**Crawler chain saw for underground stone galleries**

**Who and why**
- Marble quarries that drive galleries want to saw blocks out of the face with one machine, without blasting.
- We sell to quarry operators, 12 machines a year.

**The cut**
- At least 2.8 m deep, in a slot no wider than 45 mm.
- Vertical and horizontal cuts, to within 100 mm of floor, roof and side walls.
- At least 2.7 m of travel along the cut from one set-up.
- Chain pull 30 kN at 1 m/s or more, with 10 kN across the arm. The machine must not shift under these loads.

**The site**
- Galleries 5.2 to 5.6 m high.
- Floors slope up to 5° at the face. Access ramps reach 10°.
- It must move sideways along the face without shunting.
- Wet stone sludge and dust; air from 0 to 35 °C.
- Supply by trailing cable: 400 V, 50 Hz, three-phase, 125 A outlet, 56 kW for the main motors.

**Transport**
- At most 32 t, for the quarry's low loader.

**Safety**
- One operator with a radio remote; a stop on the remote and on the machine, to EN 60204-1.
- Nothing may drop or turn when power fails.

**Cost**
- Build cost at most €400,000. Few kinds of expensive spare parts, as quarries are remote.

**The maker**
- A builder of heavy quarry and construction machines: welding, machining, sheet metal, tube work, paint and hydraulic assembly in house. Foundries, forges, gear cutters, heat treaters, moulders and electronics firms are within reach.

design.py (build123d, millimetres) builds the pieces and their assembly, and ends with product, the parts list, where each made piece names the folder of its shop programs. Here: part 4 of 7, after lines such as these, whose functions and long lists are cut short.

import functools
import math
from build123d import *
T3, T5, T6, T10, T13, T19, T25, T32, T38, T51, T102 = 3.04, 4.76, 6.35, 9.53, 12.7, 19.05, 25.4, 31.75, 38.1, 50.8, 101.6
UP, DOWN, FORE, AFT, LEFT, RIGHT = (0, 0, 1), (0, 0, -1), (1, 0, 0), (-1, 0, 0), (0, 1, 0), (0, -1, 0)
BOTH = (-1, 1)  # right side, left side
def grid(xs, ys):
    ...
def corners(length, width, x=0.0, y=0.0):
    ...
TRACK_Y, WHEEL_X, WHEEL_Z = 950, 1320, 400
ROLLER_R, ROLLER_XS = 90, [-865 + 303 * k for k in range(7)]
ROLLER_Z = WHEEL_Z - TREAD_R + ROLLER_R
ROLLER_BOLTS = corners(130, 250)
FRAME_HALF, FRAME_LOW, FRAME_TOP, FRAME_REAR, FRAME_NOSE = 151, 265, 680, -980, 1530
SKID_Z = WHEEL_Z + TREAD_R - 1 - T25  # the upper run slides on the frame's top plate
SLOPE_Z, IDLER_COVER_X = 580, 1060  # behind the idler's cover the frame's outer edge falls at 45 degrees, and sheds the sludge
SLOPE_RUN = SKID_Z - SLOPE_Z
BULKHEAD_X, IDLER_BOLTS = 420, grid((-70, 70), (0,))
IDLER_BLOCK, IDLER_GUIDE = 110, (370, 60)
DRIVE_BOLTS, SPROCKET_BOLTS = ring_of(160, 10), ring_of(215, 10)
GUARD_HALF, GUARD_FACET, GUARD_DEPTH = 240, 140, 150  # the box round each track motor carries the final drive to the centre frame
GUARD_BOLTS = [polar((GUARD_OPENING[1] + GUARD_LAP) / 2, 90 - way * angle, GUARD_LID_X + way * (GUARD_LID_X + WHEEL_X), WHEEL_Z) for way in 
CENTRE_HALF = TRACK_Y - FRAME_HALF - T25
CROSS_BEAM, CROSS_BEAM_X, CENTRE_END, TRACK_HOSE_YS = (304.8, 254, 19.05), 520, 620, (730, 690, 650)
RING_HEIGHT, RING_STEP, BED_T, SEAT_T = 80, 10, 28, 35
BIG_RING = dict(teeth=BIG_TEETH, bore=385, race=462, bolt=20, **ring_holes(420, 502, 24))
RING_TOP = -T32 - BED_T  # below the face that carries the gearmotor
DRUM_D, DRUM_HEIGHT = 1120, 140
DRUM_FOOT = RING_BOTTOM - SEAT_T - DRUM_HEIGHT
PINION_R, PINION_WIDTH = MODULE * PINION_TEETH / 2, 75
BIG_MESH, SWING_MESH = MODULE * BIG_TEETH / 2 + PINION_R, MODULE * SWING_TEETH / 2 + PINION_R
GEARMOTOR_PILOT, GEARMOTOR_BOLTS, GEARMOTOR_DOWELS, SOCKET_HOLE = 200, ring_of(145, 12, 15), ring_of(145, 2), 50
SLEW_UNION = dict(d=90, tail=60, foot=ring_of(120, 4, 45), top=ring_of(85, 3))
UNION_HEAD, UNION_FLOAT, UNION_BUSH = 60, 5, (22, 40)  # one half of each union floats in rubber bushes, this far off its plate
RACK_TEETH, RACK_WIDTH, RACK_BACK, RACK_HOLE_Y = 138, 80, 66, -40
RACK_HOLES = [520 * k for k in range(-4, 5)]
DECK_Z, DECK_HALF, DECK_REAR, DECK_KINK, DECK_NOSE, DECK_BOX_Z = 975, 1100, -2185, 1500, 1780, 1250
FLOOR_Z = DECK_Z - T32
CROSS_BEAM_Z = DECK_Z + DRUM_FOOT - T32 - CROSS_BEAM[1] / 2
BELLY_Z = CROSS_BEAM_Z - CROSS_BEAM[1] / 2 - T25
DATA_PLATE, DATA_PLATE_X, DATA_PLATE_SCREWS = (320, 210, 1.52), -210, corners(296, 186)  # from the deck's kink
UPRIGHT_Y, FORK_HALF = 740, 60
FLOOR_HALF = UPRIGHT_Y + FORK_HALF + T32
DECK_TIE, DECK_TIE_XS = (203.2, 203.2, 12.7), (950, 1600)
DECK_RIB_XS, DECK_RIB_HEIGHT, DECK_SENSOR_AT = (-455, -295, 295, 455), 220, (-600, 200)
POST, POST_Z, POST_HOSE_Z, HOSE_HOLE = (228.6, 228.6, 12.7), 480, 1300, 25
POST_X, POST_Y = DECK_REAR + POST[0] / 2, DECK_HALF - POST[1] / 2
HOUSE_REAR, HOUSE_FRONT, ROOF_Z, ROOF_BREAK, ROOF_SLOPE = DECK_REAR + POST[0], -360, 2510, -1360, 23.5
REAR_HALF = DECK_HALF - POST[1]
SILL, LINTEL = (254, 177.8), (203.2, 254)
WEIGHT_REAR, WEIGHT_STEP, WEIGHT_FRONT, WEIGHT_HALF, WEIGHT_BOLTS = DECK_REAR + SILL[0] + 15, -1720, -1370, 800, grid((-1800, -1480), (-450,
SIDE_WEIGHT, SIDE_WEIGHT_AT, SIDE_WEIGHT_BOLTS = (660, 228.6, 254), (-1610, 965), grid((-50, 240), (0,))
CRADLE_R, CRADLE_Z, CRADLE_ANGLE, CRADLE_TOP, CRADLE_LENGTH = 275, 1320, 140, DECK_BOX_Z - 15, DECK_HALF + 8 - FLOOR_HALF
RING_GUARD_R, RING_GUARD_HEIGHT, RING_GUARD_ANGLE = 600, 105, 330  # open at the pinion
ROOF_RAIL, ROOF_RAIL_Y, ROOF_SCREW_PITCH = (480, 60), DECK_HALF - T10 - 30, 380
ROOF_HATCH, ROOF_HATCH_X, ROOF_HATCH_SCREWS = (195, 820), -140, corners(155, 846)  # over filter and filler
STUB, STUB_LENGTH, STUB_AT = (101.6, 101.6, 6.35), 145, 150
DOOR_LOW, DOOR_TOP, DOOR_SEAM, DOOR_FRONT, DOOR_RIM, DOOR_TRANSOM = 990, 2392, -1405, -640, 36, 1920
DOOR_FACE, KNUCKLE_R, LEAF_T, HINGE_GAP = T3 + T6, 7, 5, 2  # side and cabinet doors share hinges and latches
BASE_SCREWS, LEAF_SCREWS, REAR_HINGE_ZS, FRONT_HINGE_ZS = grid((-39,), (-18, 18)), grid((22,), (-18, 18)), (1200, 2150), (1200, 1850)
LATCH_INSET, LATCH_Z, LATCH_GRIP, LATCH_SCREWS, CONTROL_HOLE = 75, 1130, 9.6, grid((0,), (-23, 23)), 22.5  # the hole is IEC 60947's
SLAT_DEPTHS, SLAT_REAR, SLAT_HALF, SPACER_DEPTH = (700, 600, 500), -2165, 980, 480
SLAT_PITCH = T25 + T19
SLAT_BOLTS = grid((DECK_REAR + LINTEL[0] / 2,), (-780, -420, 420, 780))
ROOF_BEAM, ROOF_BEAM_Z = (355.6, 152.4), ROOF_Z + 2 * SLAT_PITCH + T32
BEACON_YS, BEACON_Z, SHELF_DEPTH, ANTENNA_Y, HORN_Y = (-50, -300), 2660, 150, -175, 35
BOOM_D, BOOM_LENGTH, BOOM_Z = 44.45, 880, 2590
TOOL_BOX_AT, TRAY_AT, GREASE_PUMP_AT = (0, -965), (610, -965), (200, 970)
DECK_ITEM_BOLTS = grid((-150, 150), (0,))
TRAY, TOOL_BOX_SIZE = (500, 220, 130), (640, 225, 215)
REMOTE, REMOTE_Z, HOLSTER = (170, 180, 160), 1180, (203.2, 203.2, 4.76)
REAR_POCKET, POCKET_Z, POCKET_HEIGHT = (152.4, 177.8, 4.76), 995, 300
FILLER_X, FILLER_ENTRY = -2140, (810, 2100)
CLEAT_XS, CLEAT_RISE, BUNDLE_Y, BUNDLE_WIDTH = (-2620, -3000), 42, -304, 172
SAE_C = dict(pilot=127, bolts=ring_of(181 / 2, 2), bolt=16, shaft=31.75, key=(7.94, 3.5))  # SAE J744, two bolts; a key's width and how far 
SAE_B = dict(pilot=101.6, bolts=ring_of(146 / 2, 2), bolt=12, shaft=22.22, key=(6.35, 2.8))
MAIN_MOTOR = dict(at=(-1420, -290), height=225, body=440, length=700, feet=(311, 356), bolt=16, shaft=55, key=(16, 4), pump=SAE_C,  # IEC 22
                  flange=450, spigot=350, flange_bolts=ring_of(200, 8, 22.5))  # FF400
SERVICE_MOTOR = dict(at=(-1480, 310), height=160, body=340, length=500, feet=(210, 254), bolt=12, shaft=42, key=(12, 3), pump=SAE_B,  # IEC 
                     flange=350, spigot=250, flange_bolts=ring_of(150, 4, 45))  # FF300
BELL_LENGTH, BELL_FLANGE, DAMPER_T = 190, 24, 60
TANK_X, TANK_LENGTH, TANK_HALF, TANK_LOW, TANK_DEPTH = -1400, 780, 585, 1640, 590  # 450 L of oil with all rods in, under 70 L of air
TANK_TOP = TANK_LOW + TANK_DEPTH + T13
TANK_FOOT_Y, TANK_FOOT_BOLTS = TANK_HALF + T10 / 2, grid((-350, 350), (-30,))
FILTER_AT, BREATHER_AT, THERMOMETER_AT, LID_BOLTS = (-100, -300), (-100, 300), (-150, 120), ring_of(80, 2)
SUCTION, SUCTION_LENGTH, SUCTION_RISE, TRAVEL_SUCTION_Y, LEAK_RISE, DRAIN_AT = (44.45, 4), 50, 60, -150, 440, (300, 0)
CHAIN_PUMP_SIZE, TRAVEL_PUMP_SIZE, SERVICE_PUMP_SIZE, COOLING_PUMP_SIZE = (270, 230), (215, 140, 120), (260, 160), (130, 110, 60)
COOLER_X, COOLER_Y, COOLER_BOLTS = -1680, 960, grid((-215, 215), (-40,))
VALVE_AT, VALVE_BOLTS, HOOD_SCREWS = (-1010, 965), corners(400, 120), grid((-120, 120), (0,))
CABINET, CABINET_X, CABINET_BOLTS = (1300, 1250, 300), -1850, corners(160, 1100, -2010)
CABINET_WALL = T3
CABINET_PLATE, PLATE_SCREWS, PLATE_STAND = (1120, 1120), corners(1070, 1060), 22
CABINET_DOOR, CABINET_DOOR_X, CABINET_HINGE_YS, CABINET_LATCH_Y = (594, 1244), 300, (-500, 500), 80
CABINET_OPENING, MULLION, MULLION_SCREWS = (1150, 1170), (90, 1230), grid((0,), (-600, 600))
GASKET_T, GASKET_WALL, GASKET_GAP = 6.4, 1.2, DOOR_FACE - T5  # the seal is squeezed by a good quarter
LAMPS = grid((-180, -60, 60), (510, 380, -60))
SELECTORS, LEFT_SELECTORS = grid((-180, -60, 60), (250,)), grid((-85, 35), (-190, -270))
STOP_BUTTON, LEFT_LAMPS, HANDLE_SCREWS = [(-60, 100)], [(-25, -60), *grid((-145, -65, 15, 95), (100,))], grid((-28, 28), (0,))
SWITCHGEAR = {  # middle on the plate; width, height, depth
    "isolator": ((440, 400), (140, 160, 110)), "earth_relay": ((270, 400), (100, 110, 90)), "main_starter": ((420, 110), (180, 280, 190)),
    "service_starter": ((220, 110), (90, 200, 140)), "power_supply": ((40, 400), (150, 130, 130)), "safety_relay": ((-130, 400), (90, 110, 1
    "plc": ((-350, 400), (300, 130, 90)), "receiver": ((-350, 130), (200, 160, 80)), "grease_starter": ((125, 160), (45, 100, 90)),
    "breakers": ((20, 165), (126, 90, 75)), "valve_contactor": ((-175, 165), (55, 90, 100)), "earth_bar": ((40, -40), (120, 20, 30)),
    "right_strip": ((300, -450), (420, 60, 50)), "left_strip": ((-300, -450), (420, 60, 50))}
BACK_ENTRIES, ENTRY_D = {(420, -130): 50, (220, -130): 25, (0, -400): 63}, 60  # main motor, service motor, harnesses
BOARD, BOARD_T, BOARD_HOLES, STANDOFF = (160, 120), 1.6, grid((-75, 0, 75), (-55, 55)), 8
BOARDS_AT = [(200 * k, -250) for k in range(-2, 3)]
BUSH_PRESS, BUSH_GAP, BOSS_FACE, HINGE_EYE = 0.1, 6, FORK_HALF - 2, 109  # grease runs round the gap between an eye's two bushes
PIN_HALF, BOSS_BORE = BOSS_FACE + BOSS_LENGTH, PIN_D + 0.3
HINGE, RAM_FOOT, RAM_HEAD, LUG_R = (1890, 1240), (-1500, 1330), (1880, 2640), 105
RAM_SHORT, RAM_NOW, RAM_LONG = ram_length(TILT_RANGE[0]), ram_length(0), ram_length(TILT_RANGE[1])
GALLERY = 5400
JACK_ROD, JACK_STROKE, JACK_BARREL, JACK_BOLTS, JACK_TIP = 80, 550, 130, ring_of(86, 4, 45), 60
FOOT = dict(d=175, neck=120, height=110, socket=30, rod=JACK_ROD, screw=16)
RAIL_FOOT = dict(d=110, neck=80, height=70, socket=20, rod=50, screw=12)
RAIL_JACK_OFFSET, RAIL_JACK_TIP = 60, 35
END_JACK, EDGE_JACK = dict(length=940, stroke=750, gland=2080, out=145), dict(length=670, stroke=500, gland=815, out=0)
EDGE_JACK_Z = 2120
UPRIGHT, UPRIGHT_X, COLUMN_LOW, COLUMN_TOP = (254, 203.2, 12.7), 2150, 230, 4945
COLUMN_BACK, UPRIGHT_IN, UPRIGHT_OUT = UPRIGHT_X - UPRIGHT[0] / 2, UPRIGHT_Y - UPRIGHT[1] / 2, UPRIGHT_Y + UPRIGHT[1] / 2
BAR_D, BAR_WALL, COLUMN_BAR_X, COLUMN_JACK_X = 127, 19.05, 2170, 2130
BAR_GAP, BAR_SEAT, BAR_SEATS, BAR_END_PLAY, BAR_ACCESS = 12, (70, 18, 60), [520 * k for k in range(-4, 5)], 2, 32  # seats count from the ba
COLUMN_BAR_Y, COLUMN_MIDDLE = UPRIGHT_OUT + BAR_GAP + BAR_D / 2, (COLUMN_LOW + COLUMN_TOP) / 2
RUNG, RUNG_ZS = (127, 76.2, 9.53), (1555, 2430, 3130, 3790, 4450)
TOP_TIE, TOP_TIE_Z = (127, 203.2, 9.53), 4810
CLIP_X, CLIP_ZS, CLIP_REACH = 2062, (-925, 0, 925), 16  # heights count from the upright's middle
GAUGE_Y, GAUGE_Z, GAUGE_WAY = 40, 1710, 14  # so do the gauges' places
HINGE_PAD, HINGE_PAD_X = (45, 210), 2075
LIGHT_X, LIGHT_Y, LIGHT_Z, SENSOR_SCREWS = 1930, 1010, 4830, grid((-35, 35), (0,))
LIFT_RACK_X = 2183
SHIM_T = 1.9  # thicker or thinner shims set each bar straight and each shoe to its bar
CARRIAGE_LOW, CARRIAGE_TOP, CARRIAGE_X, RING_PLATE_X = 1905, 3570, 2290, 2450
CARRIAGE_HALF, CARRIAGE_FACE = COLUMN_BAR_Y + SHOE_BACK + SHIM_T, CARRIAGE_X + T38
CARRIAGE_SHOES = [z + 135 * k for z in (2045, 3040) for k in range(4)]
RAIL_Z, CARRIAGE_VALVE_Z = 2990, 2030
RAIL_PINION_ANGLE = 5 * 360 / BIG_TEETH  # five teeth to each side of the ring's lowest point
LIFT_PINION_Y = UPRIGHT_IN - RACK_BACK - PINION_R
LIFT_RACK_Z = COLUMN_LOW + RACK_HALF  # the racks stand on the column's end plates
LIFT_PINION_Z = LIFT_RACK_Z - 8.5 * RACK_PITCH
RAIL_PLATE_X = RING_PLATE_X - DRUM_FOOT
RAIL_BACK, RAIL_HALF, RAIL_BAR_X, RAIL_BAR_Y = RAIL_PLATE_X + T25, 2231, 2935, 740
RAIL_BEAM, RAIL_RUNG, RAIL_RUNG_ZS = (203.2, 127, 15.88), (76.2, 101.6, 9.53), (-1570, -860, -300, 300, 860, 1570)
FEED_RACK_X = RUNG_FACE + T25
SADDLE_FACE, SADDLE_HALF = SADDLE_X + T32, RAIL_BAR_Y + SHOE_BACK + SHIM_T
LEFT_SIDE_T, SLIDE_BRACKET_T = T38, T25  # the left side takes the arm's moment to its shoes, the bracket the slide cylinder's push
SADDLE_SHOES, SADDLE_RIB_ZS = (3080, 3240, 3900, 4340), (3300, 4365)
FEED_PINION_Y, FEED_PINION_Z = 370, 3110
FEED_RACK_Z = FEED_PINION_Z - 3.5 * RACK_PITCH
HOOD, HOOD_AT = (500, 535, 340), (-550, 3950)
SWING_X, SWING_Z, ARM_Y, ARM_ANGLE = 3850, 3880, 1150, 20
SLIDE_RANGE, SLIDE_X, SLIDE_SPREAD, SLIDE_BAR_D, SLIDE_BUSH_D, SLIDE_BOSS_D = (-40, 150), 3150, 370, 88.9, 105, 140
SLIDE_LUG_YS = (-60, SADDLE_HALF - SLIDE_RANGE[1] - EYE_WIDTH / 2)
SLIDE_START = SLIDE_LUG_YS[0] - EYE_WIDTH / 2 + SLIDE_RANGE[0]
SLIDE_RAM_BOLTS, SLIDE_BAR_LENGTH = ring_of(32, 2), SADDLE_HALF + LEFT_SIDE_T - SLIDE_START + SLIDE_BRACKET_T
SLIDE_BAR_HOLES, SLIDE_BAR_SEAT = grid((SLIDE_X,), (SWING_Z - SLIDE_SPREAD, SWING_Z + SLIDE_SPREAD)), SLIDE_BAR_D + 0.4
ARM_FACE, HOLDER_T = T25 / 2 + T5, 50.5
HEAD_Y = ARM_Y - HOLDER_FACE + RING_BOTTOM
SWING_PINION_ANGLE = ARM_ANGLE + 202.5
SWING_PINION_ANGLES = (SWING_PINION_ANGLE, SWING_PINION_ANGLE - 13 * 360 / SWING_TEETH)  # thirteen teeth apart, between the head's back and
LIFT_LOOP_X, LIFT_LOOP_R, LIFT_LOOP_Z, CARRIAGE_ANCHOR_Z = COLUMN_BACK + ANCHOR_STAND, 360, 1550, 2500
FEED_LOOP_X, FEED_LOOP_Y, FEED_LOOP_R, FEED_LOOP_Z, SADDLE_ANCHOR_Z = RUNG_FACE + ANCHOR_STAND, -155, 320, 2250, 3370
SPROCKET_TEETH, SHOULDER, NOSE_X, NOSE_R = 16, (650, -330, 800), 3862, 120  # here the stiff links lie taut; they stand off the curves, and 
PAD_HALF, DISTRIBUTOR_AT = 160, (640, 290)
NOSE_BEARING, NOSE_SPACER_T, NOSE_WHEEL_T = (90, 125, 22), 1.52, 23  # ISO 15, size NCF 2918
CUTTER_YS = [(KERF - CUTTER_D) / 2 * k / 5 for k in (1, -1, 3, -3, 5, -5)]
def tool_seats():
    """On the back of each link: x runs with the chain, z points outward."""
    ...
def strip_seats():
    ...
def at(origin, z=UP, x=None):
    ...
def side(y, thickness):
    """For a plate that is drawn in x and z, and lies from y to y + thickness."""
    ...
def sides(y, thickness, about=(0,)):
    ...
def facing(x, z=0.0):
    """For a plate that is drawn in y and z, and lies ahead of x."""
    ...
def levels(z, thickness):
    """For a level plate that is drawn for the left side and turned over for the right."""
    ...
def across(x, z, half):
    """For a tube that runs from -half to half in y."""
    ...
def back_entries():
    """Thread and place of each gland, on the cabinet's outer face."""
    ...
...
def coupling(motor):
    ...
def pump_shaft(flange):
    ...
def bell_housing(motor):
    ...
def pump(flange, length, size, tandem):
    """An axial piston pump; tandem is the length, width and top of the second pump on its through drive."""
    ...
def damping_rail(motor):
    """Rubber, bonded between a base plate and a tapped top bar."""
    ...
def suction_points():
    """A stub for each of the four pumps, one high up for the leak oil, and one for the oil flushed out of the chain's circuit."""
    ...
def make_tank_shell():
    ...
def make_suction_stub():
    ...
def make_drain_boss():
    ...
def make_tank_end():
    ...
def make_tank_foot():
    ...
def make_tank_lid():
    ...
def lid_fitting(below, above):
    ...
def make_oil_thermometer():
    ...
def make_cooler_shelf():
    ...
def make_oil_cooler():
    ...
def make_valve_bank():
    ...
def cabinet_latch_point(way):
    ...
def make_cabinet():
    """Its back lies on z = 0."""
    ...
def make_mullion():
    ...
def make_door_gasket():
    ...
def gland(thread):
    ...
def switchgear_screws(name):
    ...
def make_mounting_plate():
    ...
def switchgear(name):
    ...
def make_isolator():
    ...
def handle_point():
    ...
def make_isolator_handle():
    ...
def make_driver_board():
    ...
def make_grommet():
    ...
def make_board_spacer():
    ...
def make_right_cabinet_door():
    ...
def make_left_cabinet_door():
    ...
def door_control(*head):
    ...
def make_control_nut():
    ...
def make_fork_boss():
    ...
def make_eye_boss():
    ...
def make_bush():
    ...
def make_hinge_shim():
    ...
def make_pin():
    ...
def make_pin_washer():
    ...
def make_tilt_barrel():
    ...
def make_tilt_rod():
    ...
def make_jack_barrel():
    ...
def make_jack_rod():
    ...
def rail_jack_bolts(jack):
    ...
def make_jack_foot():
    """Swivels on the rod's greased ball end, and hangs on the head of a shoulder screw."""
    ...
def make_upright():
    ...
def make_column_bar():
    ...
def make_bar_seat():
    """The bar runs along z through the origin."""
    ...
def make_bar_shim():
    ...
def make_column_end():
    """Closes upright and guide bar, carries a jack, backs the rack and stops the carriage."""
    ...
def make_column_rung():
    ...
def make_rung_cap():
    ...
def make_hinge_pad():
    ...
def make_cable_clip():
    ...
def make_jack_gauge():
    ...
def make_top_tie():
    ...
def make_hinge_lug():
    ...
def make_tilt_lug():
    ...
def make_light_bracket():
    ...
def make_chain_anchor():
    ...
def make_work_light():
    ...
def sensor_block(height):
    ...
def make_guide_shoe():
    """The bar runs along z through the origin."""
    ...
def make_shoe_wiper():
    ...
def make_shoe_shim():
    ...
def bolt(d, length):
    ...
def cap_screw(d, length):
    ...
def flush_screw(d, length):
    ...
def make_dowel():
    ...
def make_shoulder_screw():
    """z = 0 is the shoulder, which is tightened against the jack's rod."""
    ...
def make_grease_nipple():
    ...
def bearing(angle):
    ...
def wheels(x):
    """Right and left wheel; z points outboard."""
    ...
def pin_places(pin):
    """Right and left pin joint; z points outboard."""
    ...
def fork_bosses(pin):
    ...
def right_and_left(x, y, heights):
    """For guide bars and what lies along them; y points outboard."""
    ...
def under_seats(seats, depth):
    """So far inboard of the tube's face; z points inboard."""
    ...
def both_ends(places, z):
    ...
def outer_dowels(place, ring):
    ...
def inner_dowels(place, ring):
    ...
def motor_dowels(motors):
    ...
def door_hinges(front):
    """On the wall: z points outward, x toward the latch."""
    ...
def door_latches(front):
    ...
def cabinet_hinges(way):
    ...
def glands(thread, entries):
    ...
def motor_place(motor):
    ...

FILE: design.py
def motor_rails(motor):
    return on([motor_place(motor)], grid((-motor["feet"][0] / 2, motor["feet"][0] / 2), (0,)), -DAMPER_T)


def bell_place(motor):
    return motor_place(motor) * at((motor["length"] / 2, 0, motor["height"]), FORE)


def rail_jack_screws(places, jack):
    return [place * at((RAIL_JACK_OFFSET - 20, y, z), AFT) for place in places for z, y in rail_jack_bolts(jack)]


def gear_place(name):
    return PANEL * Pos(*SWITCHGEAR[name][0], T5)


def tools_of(kind):
    return TOOLS[kind::len(CUTTER_YS)]


SPROCKETS, IDLERS = wheels(-WHEEL_X), wheels(WHEEL_X)
TRACKS = [Pos(0, way * TRACK_Y, 0) for way in BOTH]
ROLLERS = [track * Pos(x, 0, ROLLER_Z) for track in TRACKS for x in ROLLER_XS]
TRACK_SLOPES = [track * at((0, way * (FRAME_HALF - SLOPE_RUN / 2), SLOPE_Z + SLOPE_RUN / 2), (0, way, 1)) for track, way in zip(TRACKS, BOTH)]
GUARDS, GUARD_LID_Y = [Pos(0, way * (CENTRE_HALF - GUARD_DEPTH / 2), 0) for way in BOTH], CENTRE_HALF - GUARD_DEPTH - T13 - T10
SLEW = Pos(0, 0, DECK_Z)  # on these three, z = 0 is the face that carries the gearmotor and x points to it
RAIL = at((RING_PLATE_X, 0, RAIL_Z), AFT, DOWN)
SWING = at((SWING_X, HEAD_Y, SWING_Z), RIGHT, bearing(SWING_PINION_ANGLE))
SLEW_MOTOR = SLEW * Pos(BIG_MESH, 0)
SWING_MOTORS = [SWING * Rot(0, 0, angle - SWING_PINION_ANGLE) * Pos(SWING_MESH, 0) for angle in SWING_PINION_ANGLES]  # lower and upper
RAIL_PINIONS = [RAIL * Rot(0, 0, -way * RAIL_PINION_ANGLE) * Pos(BIG_MESH, 0) for way in BOTH]
LIFT_PINIONS = [at((CARRIAGE_FACE, way * LIFT_PINION_Y, LIFT_PINION_Z), FORE, (0, -way, 0)) for way in BOTH]
RAIL_MOTORS, LIFT_MOTORS = [[pinion * Rot(0, 0, turn) for pinion in pinions] for pinions, turn in ((RAIL_PINIONS, 90), (LIFT_PINIONS, -90))]  # their ports face up and inboard
LIFT_RACKS = [at((LIFT_RACK_X, way * (UPRIGHT_IN - RACK_BACK), LIFT_RACK_Z), FORE, (0, 0, way)) for way in BOTH]
FEED_MOTOR, FEED_RACK = at((SADDLE_FACE, FEED_PINION_Y, FEED_PINION_Z), FORE, RIGHT), at((FEED_RACK_X, FEED_PINION_Y + PINION_R, FEED_RACK_Z), FORE, UP)
UNION, RAIL_HUB = on([SLEW, RAIL], z=DRUM_FOOT)
BUSH_FOOT, BUSH_HEAD = -T32 - UNION_FLOAT, UNION_BUSH[1] - T32 - UNION_FLOAT
POSTS = [Pos(POST_X, way * POST_Y, 0) for way in BOTH]
SIDE_WEIGHTS = [Pos(SIDE_WEIGHT_AT[0], way * SIDE_WEIGHT_AT[1], DECK_Z) for way in BOTH]
ROOF = at((ROOF_BREAK, 0, ROOF_Z), DOWN)
ROOF_RAILS = [ROOF * seat for seat in roof_rail_seats()]
HATCH = Pos(ROOF_BREAK + ROOF_HATCH_X, 0, ROOF_Z)
STUBS = on([ROOF * Rot(0, -ROOF_SLOPE, 0)], grid((STUB_AT,), (-UPRIGHT_Y, UPRIGHT_Y)), under=True)
FILLERS = [at((FILLER_X + T5, 0, 0), AFT, RIGHT), facing(FILLER_X)]
REMOTE_PLACE = Pos(FILLER_X - HOLSTER[0] / 2, REAR_HALF - HOLSTER[1] / 2 - 3, REMOTE_Z)
POCKET = Pos(FILLER_X - REAR_POCKET[0] / 2, REAR_POCKET[1] / 2 + 3 - REAR_HALF, POCKET_Z)
DECK_SIDES = [at((DECK_KINK, way * DECK_HALF, (DECK_Z + DECK_BOX_Z) / 2), (0, -way, 0)) for way in BOTH]
DATA_PLATES = on(DECK_SIDES, [(DATA_PLATE_X, 0)], under=True)
DOOR_FACES = [side(-DECK_HALF - DOOR_FACE, 0), side(DECK_HALF + DOOR_FACE, 0)]
BEAM = Pos(SLAT_REAR, 0, ROOF_BEAM_Z) * Rot(0, 0, 90)
*BEACONS, ANTENNA = [Pos(SLAT_REAR - SHELF_DEPTH / 2, y, BEACON_Z + T10) for y in (*BEACON_YS, ANTENNA_Y)]
HORN = at((SLAT_REAR - SHELF_DEPTH / 2, HORN_Y, BEACON_Z), DOWN)
BELLS = [bell_place(MAIN_MOTOR), bell_place(SERVICE_MOTOR)]
TANK, TANK_LID = Pos(TANK_X, 0, 0), Pos(TANK_X, 0, TANK_TOP)
DRAIN = TANK * at((*DRAIN_AT, TANK_LOW), DOWN)
SHELF_Z = DOOR_TRANSOM - 45
COOLERS = [Pos(COOLER_X, way * COOLER_Y, SHELF_Z + T19) * Rot(0, 0, 90 - 90 * way) for way in BOTH]
DECK_VALVES = [Pos(VALVE_AT[0], way * VALVE_AT[1], DECK_Z) for way in BOTH]
CARRIAGE_VALVES, HEAD_VALVES = at((CARRIAGE_X, 0, CARRIAGE_VALVE_Z), AFT), at((SADDLE_FACE, *HOOD_AT), FORE, UP)
HOOD_PLACE = at((SADDLE_FACE + HOOD[2], *HOOD_AT), AFT, RIGHT)
BOX = at((CABINET_X, 0, DECK_Z + CABINET[1] / 2), AFT, RIGHT)
PANEL = BOX * Pos(0, 0, PLATE_STAND)
BOARDS = on([PANEL], BOARDS_AT, T5 + STANDOFF)
RIGHT_DOOR, LEFT_DOOR = [BOX * Pos(way * CABINET_DOOR_X, 0, CABINET[2] + GASKET_GAP) for way in (1, -1)]
RIGHT_LATCH, LEFT_LATCH = [door * at((*cabinet_latch_point(way), 0), UP, (-way, 0, 0)) for door, way in ((RIGHT_DOOR, 1), (LEFT_DOOR, -1))]
HANDLE = RIGHT_DOOR * Pos(*handle_point(), T5)
DOOR_HINGES = door_hinges(False) + door_hinges(True) + cabinet_hinges(1) + cabinet_hinges(-1)
DOOR_LATCHES = door_latches(False) + door_latches(True) + [RIGHT_LATCH, LEFT_LATCH]
TOOL_BOX, TOOL_TRAY, GREASE_PUMP = [Pos(x, y, DECK_BOX_Z + T13) for x, y in (TOOL_BOX_AT, TRAY_AT, GREASE_PUMP_AT)]
RAM_WAY = bearing(math.degrees(math.atan2(RAM_HEAD[1] - RAM_FOOT[1], RAM_HEAD[0] - RAM_FOOT[0])))
RAMS = [at((RAM_FOOT[0], way * UPRIGHT_Y, RAM_FOOT[1]), RAM_WAY, LEFT) for way in BOTH]
SOLE, RAIL_SOLE = FOOT["height"] - FOOT["socket"], RAIL_FOOT["height"] - RAIL_FOOT["socket"]
REAR_JACKS, REAR_TIP = [post * at((0, 0, POST_Z), DOWN) for post in POSTS], POST_Z - SOLE
FLOOR_JACKS, FLOOR_TIP = [at((COLUMN_JACK_X, way * UPRIGHT_Y, COLUMN_LOW - T25), DOWN) for way in BOTH], COLUMN_LOW - T25 - SOLE
ROOF_JACKS, ROOF_TIP = [at((COLUMN_JACK_X, way * UPRIGHT_Y, COLUMN_TOP + T25)) for way in BOTH], GALLERY - COLUMN_TOP - T25 - SOLE
COLUMN_TIPS = on(FLOOR_JACKS, z=FLOOR_TIP) + on(ROOF_JACKS, z=ROOF_TIP)
END_JACKS = [at((RAIL_PLATE_X - RAIL_JACK_OFFSET, 0, RAIL_Z + way * END_JACK["gland"]), (0, 0, way)) for way in BOTH]
EDGE_JACKS = [at((RAIL_PLATE_X - RAIL_JACK_OFFSET, EDGE_JACK["gland"], RAIL_Z + way * EDGE_JACK_Z), LEFT) for way in BOTH]
END_TIPS, EDGE_TIPS = on(END_JACKS, z=RAIL_JACK_TIP + END_JACK["out"]), on(EDGE_JACKS, z=RAIL_JACK_TIP + EDGE_JACK["out"])
LIGHTS = [Pos(LIGHT_X, way * LIGHT_Y, LIGHT_Z + T10) for way in BOTH]
CLIPS = [at((CLIP_X, way * UPRIGHT_OUT, COLUMN_MIDDLE + z), (0, way, 0)) for way in BOTH for z in CLIP_ZS]
GAUGES = [at((COLUMN_BACK, way * (UPRIGHT_Y + GAUGE_Y), COLUMN_MIDDLE + up * GAUGE_Z), AFT, UP) for up in BOTH for way in BOTH]
TIE_X = COLUMN_JACK_X - 20
DECK_SENSOR, COLUMN_SENSOR = Pos(*DECK_SENSOR_AT, DECK_Z), at((TIE_X - TOP_TIE[0] / 2, 0, TOP_TIE_Z), AFT)
COLUMN_SHOES, RAIL_SHOES = right_and_left(COLUMN_BAR_X, COLUMN_BAR_Y, CARRIAGE_SHOES), right_and_left(RAIL_BAR_X, RAIL_BAR_Y, SADDLE_SHOES)
COLUMN_SEATS, RAIL_SEATS = right_and_left(COLUMN_BAR_X, COLUMN_BAR_Y, [COLUMN_MIDDLE + z for z in BAR_SEATS]), right_and_left(RAIL_BAR_X, RAIL_BAR_Y, [RAIL_Z + z for z in BAR_SEATS])
COLUMN_ANCHOR, CARRIAGE_ANCHOR = at((LIFT_LOOP_X, -LIFT_LOOP_R, RUNG_ZS[1]), UP, AFT), Pos(LIFT_LOOP_X, LIFT_LOOP_R, CARRIAGE_ANCHOR_Z)
RAIL_ANCHOR, SADDLE_ANCHOR = at((FEED_LOOP_X, FEED_LOOP_Y + FEED_LOOP_R, RAIL_Z + RAIL_RUNG_ZS[2]), UP, AFT), Pos(FEED_LOOP_X, FEED_LOOP_Y - FEED_LOOP_R, SADDLE_ANCHOR_Z)
SLIDE_BARS = [at((x, SADDLE_HALF + LEFT_SIDE_T, z), RIGHT) for x, z in SLIDE_BAR_HOLES]
SLIDE_BAR_ENDS = on(SLIDE_BARS, under=True) + on(SLIDE_BARS, z=SLIDE_BAR_LENGTH)
SLIDE_EYES = [at((SLIDE_X, y, SWING_Z + way * SLIDE_SPREAD), LEFT) for y in SLIDE_LUG_YS for way in BOTH]
SLIDE_RAM = at((SLIDE_X, SLIDE_START, SWING_Z), LEFT)
ARM = at((SWING_X, ARM_Y, SWING_Z), RIGHT, bearing(ARM_ANGLE))
NOSE = ARM * Pos(NOSE_X, 0)
NOSE_RINGS = NOSE * Pos(0, 0, NOSE_SPACER_T - T25 / 2)
NOSE_PLATES = [NOSE * Rot(turn, 0, 0) * Pos(0, 0, T25 / 2) for turn in (0, 180)]
STRIPS = [ARM * seat * Rot(0, turn, 0) * Pos(0, 0, T25 / 2) for seat in strip_seats() for turn in (0, 180)]
TOOLS = [ARM * seat for seat in tool_seats()]
DISTRIBUTOR = ARM * Pos(*DISTRIBUTOR_AT, ARM_FACE)
OUTER_BOLT_Z = RING_TOP - RING_STEP

if __name__ == "__main__":
    fork_boss, eye_boss, bush, pin, pin_washer, guide_shoe = make_fork_boss(), make_eye_boss(), make_bush(), make_pin(), make_pin_washer(), make_guide_shoe()
    drum, ring_seat, ring_bed, big_gear, big_inner = make_drum(), make_ring_seat(), make_ring_bed(), geared_ring(BIG_RING), inner_ring(BIG_RING)
    gearmotor, pinion, rack, valve_bank = make_gearmotor_case(), make_gearmotor_pinion(), make_rack(), make_valve_bank()
    jack_barrel, jack_rod, jack_foot, shoulder_screw, control_nut = make_jack_barrel(), make_jack_rod(), make_jack_foot(), make_shoulder_screw(), make_control_nut()
    grommet, lamp, selector = make_grommet(), door_control((26, 5, 16)), door_control((22, 5, 12), (12, 12, 30))
    hinge_base, hinge_leaf, latch_case, latch_cam, gasket = make_hinge_base(), make_hinge_leaf(), make_latch_case(), make_latch_cam(), make_door_gasket()
    shim, bundle_clamp, chain_end, inclinometer = make_shoe_shim(), hose_clamp(BUNDLE_WIDTH, 27, 63), make_chain_anchor(), sensor_block(40)
    dowel, nipple, wiper, union_bush, bar_seat, bar_shim = make_dowel(), make_grease_nipple(), make_shoe_wiper(), make_union_bush(), make_bar_seat(), make_bar_shim()
    assembly = Compound(children=[
        # undercarriage
        *placed(make_cross_beam(), [across(way * CROSS_BEAM_X, CROSS_BEAM_Z, CENTRE_HALF) for way in BOTH]),  # Cross beam
        UNION * Pos(0, 0, -T32) * make_centre_plate(),  # Centre plate-1
        *placed(make_track_inner_plate(), sides(CENTRE_HALF, T25)),  # Track inner plate
        *placed(make_motor_guard(), GUARDS),  # Motor guard
        *placed(make_guard_floor(), GUARDS),  # Guard floor
        *placed(make_guard_cheek(), sides(GUARD_LID_Y + T10, T13)),  # Guard cheek
        *placed(make_track_top(), levels(SKID_Z, T25)),  # Track top
        *placed(make_track_slope(), TRACK_SLOPES),  # Track slope
        *placed(make_bulkhead(), [TRACKS[0] * at((BULKHEAD_X, 0, WHEEL_Z), AFT, RIGHT), TRACKS[1] * facing(BULKHEAD_X - T25, WHEEL_Z)]),  # Bulkhead
        *placed(make_track_outer_plate(), sides(TRACK_Y + FRAME_HALF, T25)),  # Track outer plate
        *placed(make_idler_cover(), sides(TRACK_Y + FRAME_HALF + T25, T10)),  # Idler cover
        *placed(make_roller_bar(), [track * bar for track in TRACKS for bar in levels(FRAME_LOW, T25)]),  # Roller bar
        *placed(make_idler_guide(), [track * Pos(WHEEL_X, 0, WHEEL_Z - T25 / 2) * guide for track in TRACKS for way in BOTH for guide in levels(way * (IDLER_BLOCK + T25 + 1) / 2, T25)]),  # Idler guide
        Pos(0, 0, BELLY_Z) * make_belly_plate(),  # Belly plate-1
        UNION * drum,  # Drum-1
        UNION * Pos(0, 0, DRUM_HEIGHT) * ring_seat,  # Ring seat-1
        *placed(make_idler_yoke(), IDLERS),  # Idler yoke
        *placed(make_idler_wheel(), IDLERS),  # Idler wheel
        *placed(bolt(20, 60), on([track * at((BULKHEAD_X - T25, 0, WHEEL_Z), AFT) for track in TRACKS], IDLER_BOLTS)),  # Bolt M20x60
        *placed(make_roller_shaft(), ROLLERS),  # Roller shaft
        *placed(make_roller_shell(), [roller * Rot(90, 0, 0) for roller in ROLLERS]),  # Roller shell
        *placed(bolt(16, 50), on(ROLLERS, ROLLER_BOLTS, FRAME_LOW - ROLLER_Z - 25, under=True)),  # Bolt M16x50
        *placed(make_final_drive_case(), SPROCKETS),  # Final drive case
        *placed(make_final_drive_hub(), SPROCKETS),  # Final drive hub
        *placed(bolt(16, 55), on(SPROCKETS, DRIVE_BOLTS, -FRAME_HALF - T25, under=True)),  # Bolt M16x55
        *placed(make_guard_lid(), sides(GUARD_LID_Y, T10)),  # Guard lid
        *placed(bolt(12, 30), [at((x, way * GUARD_LID_Y, z), (0, -way, 0)) for way in BOTH for x, z in GUARD_BOLTS]),  # Bolt M12x30
        *placed(make_track_sprocket(), SPROCKETS),  # Track sprocket
        *placed(bolt(16, 55), on(SPROCKETS, SPROCKET_BOLTS, 10)),  # Bolt M16x55
        *placed(make_track_chain(), [track * at((0, 0, WHEEL_Z), RIGHT) for track in TRACKS]),  # Track chain
        UNION * union_body(SLEW_UNION),  # Union body-1
        UNION * union_spindle(SLEW_UNION),  # Union spindle-1
        *placed(bolt(12, 45), on([UNION], SLEW_UNION["foot"], 20)),  # Bolt M12x45
        *placed(dowel, outer_dowels(SLEW, BIG_RING)),  # Dowel
        SLEW * big_gear,  # Big ring gear-1
        SLEW * big_inner,  # Big ring inner-1
        *placed(bolt(20, 110), on([SLEW], BIG_RING["outer"], OUTER_BOLT_Z)),  # Bolt M20x110
        # deck
        Pos(0, 0, FLOOR_Z) * make_deck_floor(),  # Deck floor-1
        SLEW * Pos(0, 0, RING_TOP) * ring_bed,  # Ring bed-1
        Pos(0, 0, FLOOR_Z - RING_GUARD_HEIGHT) * Rot(0, 0, 180 - RING_GUARD_ANGLE / 2) * make_ring_guard(),  # Ring guard-1
        *placed(make_deck_wing(), levels(FLOOR_Z, T32)),  # Deck wing
        *placed(make_deck_web(), sides(FORK_HALF, T32, (-UPRIGHT_Y, UPRIGHT_Y))),  # Deck web
        *placed(fork_boss, fork_bosses(HINGE) + fork_bosses(RAM_FOOT)),  # Fork boss
        *placed(make_deck_tie(), [across(x, DECK_Z + DECK_TIE[1] / 2, UPRIGHT_Y - FORK_HALF - T32) for x in DECK_TIE_XS]),  # Deck tie
        *placed(make_deck_rib(), [facing(x - T25 / 2) for x in DECK_RIB_XS]),  # Deck rib
        at((DECK_TIE_XS[0], BUNDLE_Y, DECK_Z + DECK_TIE[1]), UP, LEFT) * bundle_clamp,  # Hose clamp-1
        at((-580, 40, DECK_Z), UP, LEFT) * hose_clamp(50, 225, 275),  # Harness clamp-1
        across(DECK_REAR + SILL[0] / 2, FLOOR_Z - SILL[1] / 2, REAR_HALF) * make_sill(),  # Sill-1
        Pos(0, 0, FLOOR_Z - T102) * make_counterweight(),  # Counterweight-1
        *placed(make_side_weight(), SIDE_WEIGHTS),  # Side weight
        *placed(bolt(20, 60), on([SLEW], WEIGHT_BOLTS) + on(SIDE_WEIGHTS, SIDE_WEIGHT_BOLTS, -T32, under=True)),  # Bolt M20x60
        POSTS[0] * Pos(0, 0, POST_Z + T25) * make_right_post(),  # Right post-1
        POSTS[1] * Pos(0, 0, POST_Z + T25) * make_left_post(),  # Left post-1
        *placed(make_post_foot(), on(POSTS, z=POST_Z)),  # Post foot
        *placed(make_post_cap(), on(POSTS, z=ROOF_Z - T13)),  # Post cap
        across(DECK_REAR + LINTEL[0] / 2, ROOF_Z - LINTEL[1] / 2, REAR_HALF) * make_lintel(),  # Lintel-1
        *placed(make_lifting_lug(), [Pos(POST_X, 0, 0) * lug for lug in sides(DECK_HALF, T25)]),  # Lifting lug
        *placed(make_rear_filler(), FILLERS),  # Rear filler
        REMOTE_PLACE * Pos(0, 0, -T6) * make_remote_shelf(),  # Remote shelf-1
        POCKET * Pos(0, 0, -T6) * make_pocket_floor(),  # Pocket floor-1
        POCKET * make_rear_pocket(),  # Rear pocket-1
        REMOTE_PLACE * make_remote_rim(),  # Remote rim-1
        *placed(make_housing_side(), sides(DECK_HALF - T10, T10)),  # Housing side
        facing(HOUSE_FRONT - T10) * make_housing_front(),  # Housing front-1
        DECK_SIDES[0] * make_deck_side(),  # Deck side-1
        DECK_SIDES[1] * make_left_deck_side(),  # Left deck side-1
        *placed(make_deck_cradle(), [cradle * Pos(0, CRADLE_Z) * Rot(0, 0, -90 - CRADLE_ANGLE / 2) for cradle in sides(FLOOR_HALF, CRADLE_LENGTH)]),  # Deck cradle
        *placed(make_data_plate(), DATA_PLATES),  # Data plate
        *placed(make_deck_top(), levels(DECK_BOX_Z, T13)),  # Deck top
        *placed(make_cooler_shelf(), levels(SHELF_Z, T19)),  # Cooler shelf
        *placed(make_roof_rail(), on(ROOF_RAILS, z=T6)),  # Roof rail
        at((DECK_REAR - T13, -POST_Y, 0), FORE) * make_boom_plate(),  # Boom plate-1
        at((DECK_REAR - T13, -POST_Y, BOOM_Z), AFT) * make_cable_boom(),  # Cable boom-1
        at((DECK_REAR - T13 - BOOM_LENGTH, -POST_Y, BOOM_Z), AFT) * make_boom_cap(),  # Boom cap-1
        *placed(make_cable_cleat(), [facing(x, BOOM_Z) * Pos(-POST_Y, 0) for x in CLEAT_XS]),  # Cable cleat
        *placed(grommet, on(FILLERS, [FILLER_ENTRY])),  # Grommet
        *placed(bolt(20, 90), on([SLEW], BIG_RING["inner"])),  # Bolt M20x90
        *placed(union_bush, on([SLEW], SLEW_UNION["top"], BUSH_FOOT)),  # Union bush
        *placed(bolt(10, 60), on([SLEW], SLEW_UNION["top"], BUSH_HEAD)),  # Bolt M10x60
        SLEW_MOTOR * gearmotor,  # Gearmotor-1
        SLEW_MOTOR * pinion,  # Pinion-1
        *placed(bolt(16, 50), on([SLEW_MOTOR], GEARMOTOR_BOLTS, 25)),  # Bolt M16x50
        *placed(dowel, inner_dowels(SLEW, BIG_RING) + motor_dowels([SLEW_MOTOR])),  # Dowel
        DECK_SENSOR * inclinometer,  # Inclinometer-1
        *placed(bolt(6, 12), on([DECK_SENSOR], SENSOR_SCREWS, 5)),  # Bolt M6x12
        *placed(jack_barrel, REAR_JACKS),  # Jack barrel
        *placed(jack_rod, on(REAR_JACKS, z=REAR_TIP)),  # Jack rod
        *placed(bolt(16, 50), on(REAR_JACKS, JACK_BOLTS, 25)),  # Bolt M16x50
        *placed(jack_foot, on(REAR_JACKS, z=REAR_TIP)),  # Jack foot
        *placed(shoulder_screw, on(REAR_JACKS, z=REAR_TIP)),  # Shoulder screw
        *placed(make_tilt_barrel(), RAMS),  # Tilt barrel
        *placed(make_tilt_rod(), on(RAMS, z=RAM_NOW)),  # Tilt rod
        *placed(pin, on(pin_places(RAM_FOOT), z=-PIN_HALF)),  # Pin
        *placed(pin_washer, on(pin_places(RAM_FOOT), z=-PIN_HALF - T13)),  # Pin washer
        *placed(bolt(16, 40), on(pin_places(RAM_FOOT), z=-PIN_HALF - T13, under=True)),  # Bolt M16x40
        *placed(damping_rail(MAIN_MOTOR), motor_rails(MAIN_MOTOR)),  # Main damping rail
        *placed(damping_rail(SERVICE_MOTOR), motor_rails(SERVICE_MOTOR)),  # Service damping rail
        *placed(bolt(12, 30), [place for motor in (MAIN_MOTOR, SERVICE_MOTOR) for place in on([motor_place(motor)], damper_bolts(motor), 8 - DAMPER_T)]),  # Bolt M12x30
        motor_place(MAIN_MOTOR) * electric_motor(MAIN_MOTOR),  # Main motor-1
        BELLS[0] * motor_shaft(MAIN_MOTOR),  # Main motor shaft-1
        BELLS[0] * coupling(MAIN_MOTOR),  # Main coupling-1
        BELLS[0] * bell_housing(MAIN_MOTOR),  # Main bell housing-1
        *placed(bolt(16, 45), on(BELLS[:1], MAIN_MOTOR["flange_bolts"], -25, under=True)),  # Bolt M16x45

        BELLS[0] * Pos(0, 0, BELL_LENGTH) * pump(SAE_C, *CHAIN_PUMP_SIZE, TRAVEL_PUMP_SIZE),  # Chain pump-1
        BELLS[0] * Pos(0, 0, BELL_LENGTH) * pump_shaft(SAE_C),  # Chain pump shaft-1
        *placed(bolt(16, 45), on(BELLS[:1], SAE_C["bolts"], BELL_LENGTH + 20)),  # Bolt M16x45
        *placed(bolt(16, 40), on([motor_place(MAIN_MOTOR)], corners(*MAIN_MOTOR["feet"]), 20)),  # Bolt M16x40
        motor_place(SERVICE_MOTOR) * electric_motor(SERVICE_MOTOR),  # Service motor-1
        BELLS[1] * motor_shaft(SERVICE_MOTOR),  # Service motor shaft-1
        BELLS[1] * coupling(SERVICE_MOTOR),  # Service coupling-1
        BELLS[1] * bell_housing(SERVICE_MOTOR),  # Service bell housing-1
        *placed(bolt(16, 45), on(BELLS[1:], SERVICE_MOTOR["flange_bolts"], -25, under=True)),  # Bolt M16x45
        BELLS[1] * Pos(0, 0, BELL_LENGTH) * pump(SAE_B, *SERVICE_PUMP_SIZE, COOLING_PUMP_SIZE),  # Service pump-1
        BELLS[1] * Pos(0, 0, BELL_LENGTH) * pump_shaft(SAE_B),  # Service pump shaft-1
        *placed(bolt(12, 40), on(BELLS[1:], SAE_B["bolts"], BELL_LENGTH + 20)),  # Bolt M12x40
        *placed(bolt(12, 35), on([motor_place(SERVICE_MOTOR)], corners(*SERVICE_MOTOR["feet"]), 20)),  # Bolt M12x35
        TANK * Pos(0, 0, TANK_LOW) * make_tank_shell(),  # Tank shell-1
        *placed(make_tank_end(), [TANK * end for end in sides(TANK_HALF, T10)]),  # Tank end
        *placed(make_tank_foot(), [TANK * foot for foot in levels(DECK_Z, T19)]),  # Tank foot
        TANK_LID * Pos(0, 0, -T13) * make_tank_lid(),  # Tank lid-1
        *placed(make_suction_stub(), on([TANK * facing(TANK_LENGTH / 2, TANK_LOW)], suction_points())),  # Suction stub
        DRAIN * make_drain_boss(),  # Drain boss-1
        DRAIN * Pos(0, 0, T19) * bolt(16, 20),  # Drain plug-1
        TANK_LID * Pos(*FILTER_AT) * lid_fitting(330, 110),  # Return filter-1
        TANK_LID * Pos(*BREATHER_AT) * lid_fitting(230, 70),  # Filler breather-1
        TANK_LID * Pos(*THERMOMETER_AT) * make_oil_thermometer(),  # Oil temperature sensor-1
        *placed(bolt(10, 20), on(on([TANK_LID], (FILTER_AT, BREATHER_AT)), LID_BOLTS, 10)),  # Bolt M10x20
        *placed(bolt(16, 45), on([TANK], [(x, way * (TANK_FOOT_Y + y)) for x, y in TANK_FOOT_BOLTS for way in BOTH], DECK_Z + T19)),  # Bolt M16x45
        *placed(valve_bank, DECK_VALVES),  # Valve bank
        *placed(bolt(10, 30), on(DECK_VALVES, VALVE_BOLTS, 10)),  # Bolt M10x30
        *placed(make_oil_cooler(), COOLERS),  # Oil cooler
        *placed(bolt(10, 25), on(COOLERS, COOLER_BOLTS, 6)),  # Bolt M10x25
        BOX * make_cabinet(),  # Cabinet-1
        *placed(gland(25), glands(25, back_entries())),  # Gland M25
        *placed(gland(50), glands(50, back_entries())),  # Gland M50
        *placed(gland(63), glands(63, back_entries())),  # Gland M63
        *placed(gland(20), glands(20, side_entries())),  # Gland M20
        *placed(gland(25), glands(25, side_entries())),  # Gland M25
        *placed(gland(50), glands(50, side_entries())),  # Gland M50
        *placed(bolt(10, 25), on([SLEW], CABINET_BOLTS, CABINET_WALL)),  # Bolt M10x25
        PANEL * make_mounting_plate(),  # Mounting plate-1
        gear_place("isolator") * make_isolator(),  # Isolator-1
        gear_place("earth_relay") * switchgear("earth_relay"),  # Earth fault relay-1
        gear_place("main_starter") * switchgear("main_starter"),  # Main starter-1
        gear_place("service_starter") * switchgear("service_starter"),  # Service starter-1
        gear_place("power_supply") * switchgear("power_supply"),  # Power supply-1
        gear_place("safety_relay") * switchgear("safety_relay"),  # Safety relay-1
        gear_place("plc") * switchgear("plc"),  # PLC-1
        gear_place("receiver") * switchgear("receiver"),  # Radio receiver-1
        gear_place("grease_starter") * switchgear("grease_starter"),  # Grease starter-1
        gear_place("breakers") * switchgear("breakers"),  # Circuit breakers-1
        gear_place("valve_contactor") * switchgear("valve_contactor"),  # Valve contactor-1
        gear_place("earth_bar") * switchgear("earth_bar"),  # Earth bar-1
        *placed(switchgear("right_strip"), [gear_place("right_strip"), gear_place("left_strip")]),  # Terminal strip
        *placed(grommet, on([PANEL], BACK_ENTRIES)),  # Grommet
        *placed(cap_screw(5, 10), [screw for name in SWITCHGEAR for screw in on([gear_place(name)], switchgear_screws(name), 5)]),  # Cap screw M5x10
        *placed(make_board_spacer(), on(BOARDS, BOARD_HOLES, -STANDOFF)),  # Board spacer
        *placed(make_driver_board(), BOARDS),  # Driver board
        *placed(cap_screw(3, 14), on(BOARDS, BOARD_HOLES, BOARD_T)),  # Cap screw M3x14
        *placed(bolt(8, 16), on([PANEL], PLATE_SCREWS, T5)),  # Bolt M8x16
        BOX * Pos(0, 0, CABINET[2] - T5) * make_mullion(),  # Mullion-1
        *placed(flush_screw(6, 16), on([BOX], MULLION_SCREWS, CABINET[2])),  # Flush screw M6x16
        facing(HOUSE_FRONT) * make_front_hatch(),  # Front hatch-1
        *placed(bolt(8, 12), on([facing(HOUSE_FRONT)], hatch_screws(), T3)),  # Bolt M8x12
        ROOF * make_roof(),  # Roof-1
        *placed(make_roof_stub(), STUBS),  # Roof stub
        *placed(make_stub_cap(), on(STUBS, z=STUB_LENGTH)),  # Stub cap
        *placed(bolt(10, 25), on(ROOF_RAILS, grid((-ROOF_SCREW_PITCH / 2, ROOF_SCREW_PITCH / 2), (0,)), under=True)),  # Bolt M10x25
        HATCH * make_roof_hatch(),  # Roof hatch-1
        *placed(bolt(6, 10), on([HATCH], ROOF_HATCH_SCREWS, T3)),  # Bolt M6x10
        # doors
        *placed(make_rear_door(), sides(DECK_HALF, T3)),  # Rear door
        *placed(make_vent_grille(), sides(DECK_HALF + T3, T3)),  # Vent grille
        *placed(make_rear_door_frame(), sides(DECK_HALF + T3, T6)),  # Rear door frame
        *placed(latch_case, door_latches(False)),  # Latch case
        *placed(latch_cam, door_latches(False)),  # Latch cam
        *placed(cap_screw(5, 10), on(door_latches(False), LATCH_SCREWS, T3)),  # Cap screw M5x10
        *placed(hinge_leaf, door_hinges(False)),  # Hinge leaf
        *placed(hinge_base, door_hinges(False)),  # Hinge base
        *placed(cap_screw(5, 10), on(door_hinges(False), LEAF_SCREWS, DOOR_FACE + LEAF_T)),  # Cap screw M5x10
        *placed(make_front_door(), sides(DECK_HALF, T3)),  # Front door
        *placed(make_front_door_frame(), sides(DECK_HALF + T3, T6)),  # Front door frame
        *placed(latch_case, door_latches(True)),  # Latch case
        *placed(latch_cam, door_latches(True)),  # Latch cam
        *placed(cap_screw(5, 10), on(door_latches(True), LATCH_SCREWS, T3)),  # Cap screw M5x10
        *placed(hinge_leaf, door_hinges(True)),  # Hinge leaf
        *placed(hinge_base, door_hinges(True)),  # Hinge base
        *placed(cap_screw(5, 10), on(door_hinges(True), LEAF_SCREWS, DOOR_FACE + LEAF_T)),  # Cap screw M5x10
        RIGHT_DOOR * make_right_cabinet_door(),  # Right cabinet door-1
        RIGHT_DOOR * Pos(0, 0, -GASKET_T) * gasket,  # Door gasket-1
        *placed(lamp, on([RIGHT_DOOR], LAMPS, T5)),  # Pilot lamp
        *placed(selector, on([RIGHT_DOOR], SELECTORS, T5)),  # Selector switch
        *placed(door_control((22, 5, 20), (60, 20, 38)), on([RIGHT_DOOR], STOP_BUTTON, T5)),  # Stop button
        *placed(control_nut, on([RIGHT_DOOR], LAMPS + SELECTORS + STOP_BUTTON, under=True)),  # Control nut
        *placed(latch_case, [RIGHT_LATCH]),  # Latch case
        *placed(latch_cam, [RIGHT_LATCH]),  # Latch cam
        *placed(cap_screw(5, 10), on([RIGHT_LATCH], LATCH_SCREWS, T5)),  # Cap screw M5x10
        *placed(hinge_leaf, cabinet_hinges(1)),  # Hinge leaf
        *placed(hinge_base, cabinet_hinges(1)),  # Hinge base
        *placed(cap_screw(5, 10), on(cabinet_hinges(1), LEAF_SCREWS, DOOR_FACE + LEAF_T)),  # Cap screw M5x10
        LEFT_DOOR * make_left_cabinet_door(),  # Left cabinet door-1
        LEFT_DOOR * Pos(0, 0, -GASKET_T) * gasket,  # Door gasket-2
        *placed(lamp, on([LEFT_DOOR], LEFT_LAMPS, T5)),  # Pilot lamp
        *placed(selector, on([LEFT_DOOR], LEFT_SELECTORS, T5)),  # Selector switch
        *placed(control_nut, on([LEFT_DOOR], LEFT_LAMPS + LEFT_SELECTORS, under=True)),  # Control nut
        *placed(latch_case, [LEFT_LATCH]),  # Latch case
        *placed(latch_cam, [LEFT_LATCH]),  # Latch cam
        *placed(cap_screw(5, 10), on([LEFT_LATCH], LATCH_SCREWS, T5)),  # Cap screw M5x10
        *placed(hinge_leaf, cabinet_hinges(-1)),  # Hinge leaf
        *placed(hinge_base, cabinet_hinges(-1)),  # Hinge base
        *placed(cap_screw(5, 10), on(cabinet_hinges(-1), LEAF_SCREWS, DOOR_FACE + LEAF_T)),  # Cap screw M5x10
        *placed(cap_screw(5, 10), on(DOOR_HINGES, BASE_SCREWS, LEAF_T)),  # Cap screw M5x10
        HANDLE * make_isolator_handle(),  # Isolator handle-1
        *placed(cap_screw(5, 10), on([HANDLE], HANDLE_SCREWS, 5)),  # Cap screw M5x10
        *placed(cap_screw(5, 10), [screw for front in (False, True) for k, face in enumerate(DOOR_FACES) for screw in on([face], frame_screws(front), under=k)]),  # Cap screw M5x10
        *placed(cap_screw(5, 10), on(DATA_PLATES, DATA_PLATE_SCREWS, DATA_PLATE[2])),  # Cap screw M5x10
        # what stands on roof and deck
        Pos(0, 0, ROOF_Z) * make_lower_slat(),  # Lower slat-1
        Pos(0, 0, ROOF_Z + T25) * (slat_spacer := make_slat_spacer()),  # Slat spacer-1
        Pos(0, 0, ROOF_Z + SLAT_PITCH) * make_middle_slat(),  # Middle slat-1
        Pos(0, 0, ROOF_Z + SLAT_PITCH + T25) * slat_spacer,  # Slat spacer-2
        Pos(0, 0, ROOF_Z + 2 * SLAT_PITCH) * make_upper_slat(),  # Upper slat-1
        BEAM * make_roof_beam(),  # Roof beam-1
        Pos(SLAT_REAR, 0, BEACON_Z) * make_beacon_shelf(),  # Beacon shelf-1
        BEACONS[0] * make_beacon(),  # Amber beacon-1
        BEACONS[1] * make_beacon(),  # Red beacon-1
        ANTENNA * make_antenna(),  # Antenna-1
        HORN * make_horn(),  # Horn-1
        *placed(bolt(10, 25), on([*BEACONS, ANTENNA, HORN], z=-T10, under=True)),  # Bolt M10x25
        *placed(cap_screw(20, 300), on([Pos(0, 0, ROOF_BEAM_Z)], SLAT_BOLTS, ROOF_BEAM[1])),  # Cap screw M20x300
        REMOTE_PLACE * make_radio_remote(),  # Radio remote-1
        TOOL_BOX * make_tool_box(),  # Tool box-1
        TOOL_TRAY * Rot(0, 0, 90) * make_tool_tray(),  # Tool tray-1
        GREASE_PUMP * make_grease_pump(),  # Grease pump-1
        *placed(bolt(10, 16), on([TOOL_BOX], DECK_ITEM_BOLTS, 4) + on([TOOL_TRAY], DECK_ITEM_BOLTS, T3)),  # Bolt M10x16
        *placed(bolt(10, 20), on([GREASE_PUMP], DECK_ITEM_BOLTS, 10)),  # Bolt M10x20
        TOOL_BOX * Pos(0, 0, TOOL_BOX_SIZE[2]) * make_tool_box_lid(),  # Tool box lid-1
        # column
        across(TIE_X, TOP_TIE_Z, UPRIGHT_IN) * make_top_tie(),  # Top tie-1
        *placed(make_upright(), right_and_left(UPRIGHT_X, UPRIGHT_Y, [COLUMN_MIDDLE])),  # Upright
        *placed(make_column_rung(), [across(COLUMN_BACK - RUNG[0] / 2, z, UPRIGHT_OUT) for z in RUNG_ZS]),  # Column rung
        *placed(make_rung_cap(), on(sides(UPRIGHT_OUT, T5), grid((COLUMN_BACK - RUNG[0] / 2,), RUNG_ZS))),  # Rung cap
        *placed(make_hinge_pad(), on(sides(UPRIGHT_OUT, T6), [(HINGE_PAD_X, HINGE[1])])),  # Hinge pad
        at((COLUMN_BACK - RUNG[0], BUNDLE_Y, RUNG_ZS[1]), AFT) * bundle_clamp,  # Hose clamp-2
        COLUMN_ANCHOR * chain_end,  # Chain anchor-1
        *placed(make_column_bar(), right_and_left(COLUMN_BAR_X, COLUMN_BAR_Y, [COLUMN_MIDDLE])),  # Column bar
        *placed(bar_shim, under_seats(COLUMN_SEATS, -SHIM_T)),  # Bar shim
        *placed(bar_seat, COLUMN_SEATS),  # Bar seat
        *placed(cap_screw(20, 55), under_seats(COLUMN_SEATS, UPRIGHT[2])),  # Cap screw M20x55
        *placed(make_column_end(), levels(COLUMN_LOW - T25, T25) + levels(COLUMN_TOP, T25)),  # Column end
        *placed(make_lift_rack_bar(), on(LIFT_RACKS, grid(RACK_HOLES, (0,)), -T25)),  # Lift rack bar
        *placed(make_hinge_lug(), sides(UPRIGHT_Y - T38 / 2, T38)),  # Hinge lug
        *placed(eye_boss, [place * Rot(0, 0, 180) for place in on(pin_places(HINGE), z=-HINGE_EYE / 2)]),  # Eye boss
        *placed(make_tilt_lug(), sides(FORK_HALF, T32, (-UPRIGHT_Y, UPRIGHT_Y))),  # Tilt lug
        *placed(fork_boss, fork_bosses(RAM_HEAD)),  # Fork boss
        *placed(make_light_bracket(), levels(LIGHT_Z, T10)),  # Light bracket
        *placed(bush, both_ends(pin_places(HINGE), BUSH_GAP / 2)),  # Bush
        *placed(make_hinge_shim(), both_ends(pin_places(HINGE), BOSS_FACE - T3)),  # Hinge shim
        *placed(nipple, [at((HINGE[0] - LUG_R - 0.5, way * UPRIGHT_Y, HINGE[1]), AFT) for way in BOTH]),  # Grease nipple
        *placed(rack, LIFT_RACKS),  # Rack
        *placed(cap_screw(16, 80), on(LIFT_RACKS, grid(RACK_HOLES, (RACK_HOLE_Y,)), RACK_WIDTH - 20)),  # Cap screw M16x80
        *placed(jack_barrel, FLOOR_JACKS + ROOF_JACKS),  # Jack barrel
        *placed(jack_rod, COLUMN_TIPS),  # Jack rod
        *placed(bolt(16, 50), on(FLOOR_JACKS + ROOF_JACKS, JACK_BOLTS, 25)),  # Bolt M16x50
        *placed(jack_foot, COLUMN_TIPS),  # Jack foot
        *placed(shoulder_screw, COLUMN_TIPS),  # Shoulder screw
        *placed(make_work_light(), LIGHTS),  # Work light
        *placed(bolt(10, 25), on(LIGHTS, z=-T10, under=True)),  # Bolt M10x25
        COLUMN_SENSOR * inclinometer,  # Inclinometer-2
        *placed(bolt(6, 12), on([COLUMN_SENSOR], SENSOR_SCREWS, 5)),  # Bolt M6x12
        *placed(make_jack_gauge(), GAUGES),  # Jack gauge
        *placed(bolt(6, 12), on(GAUGES, SENSOR_SCREWS, 5)),  # Bolt M6x12
        *placed(make_cable_clip(), CLIPS),  # Cable clip
        *placed(bolt(8, 12), on(CLIPS, z=2)),  # Bolt M8x12
        *placed(pin, on(pin_places(HINGE), z=-PIN_HALF)),  # Pin
        *placed(pin_washer, on(pin_places(HINGE), z=-PIN_HALF - T13)),  # Pin washer
        *placed(bolt(16, 40), on(pin_places(HINGE), z=-PIN_HALF - T13, under=True)),  # Bolt M16x40
        *placed(pin, on(pin_places(RAM_HEAD), z=-PIN_HALF)),  # Pin
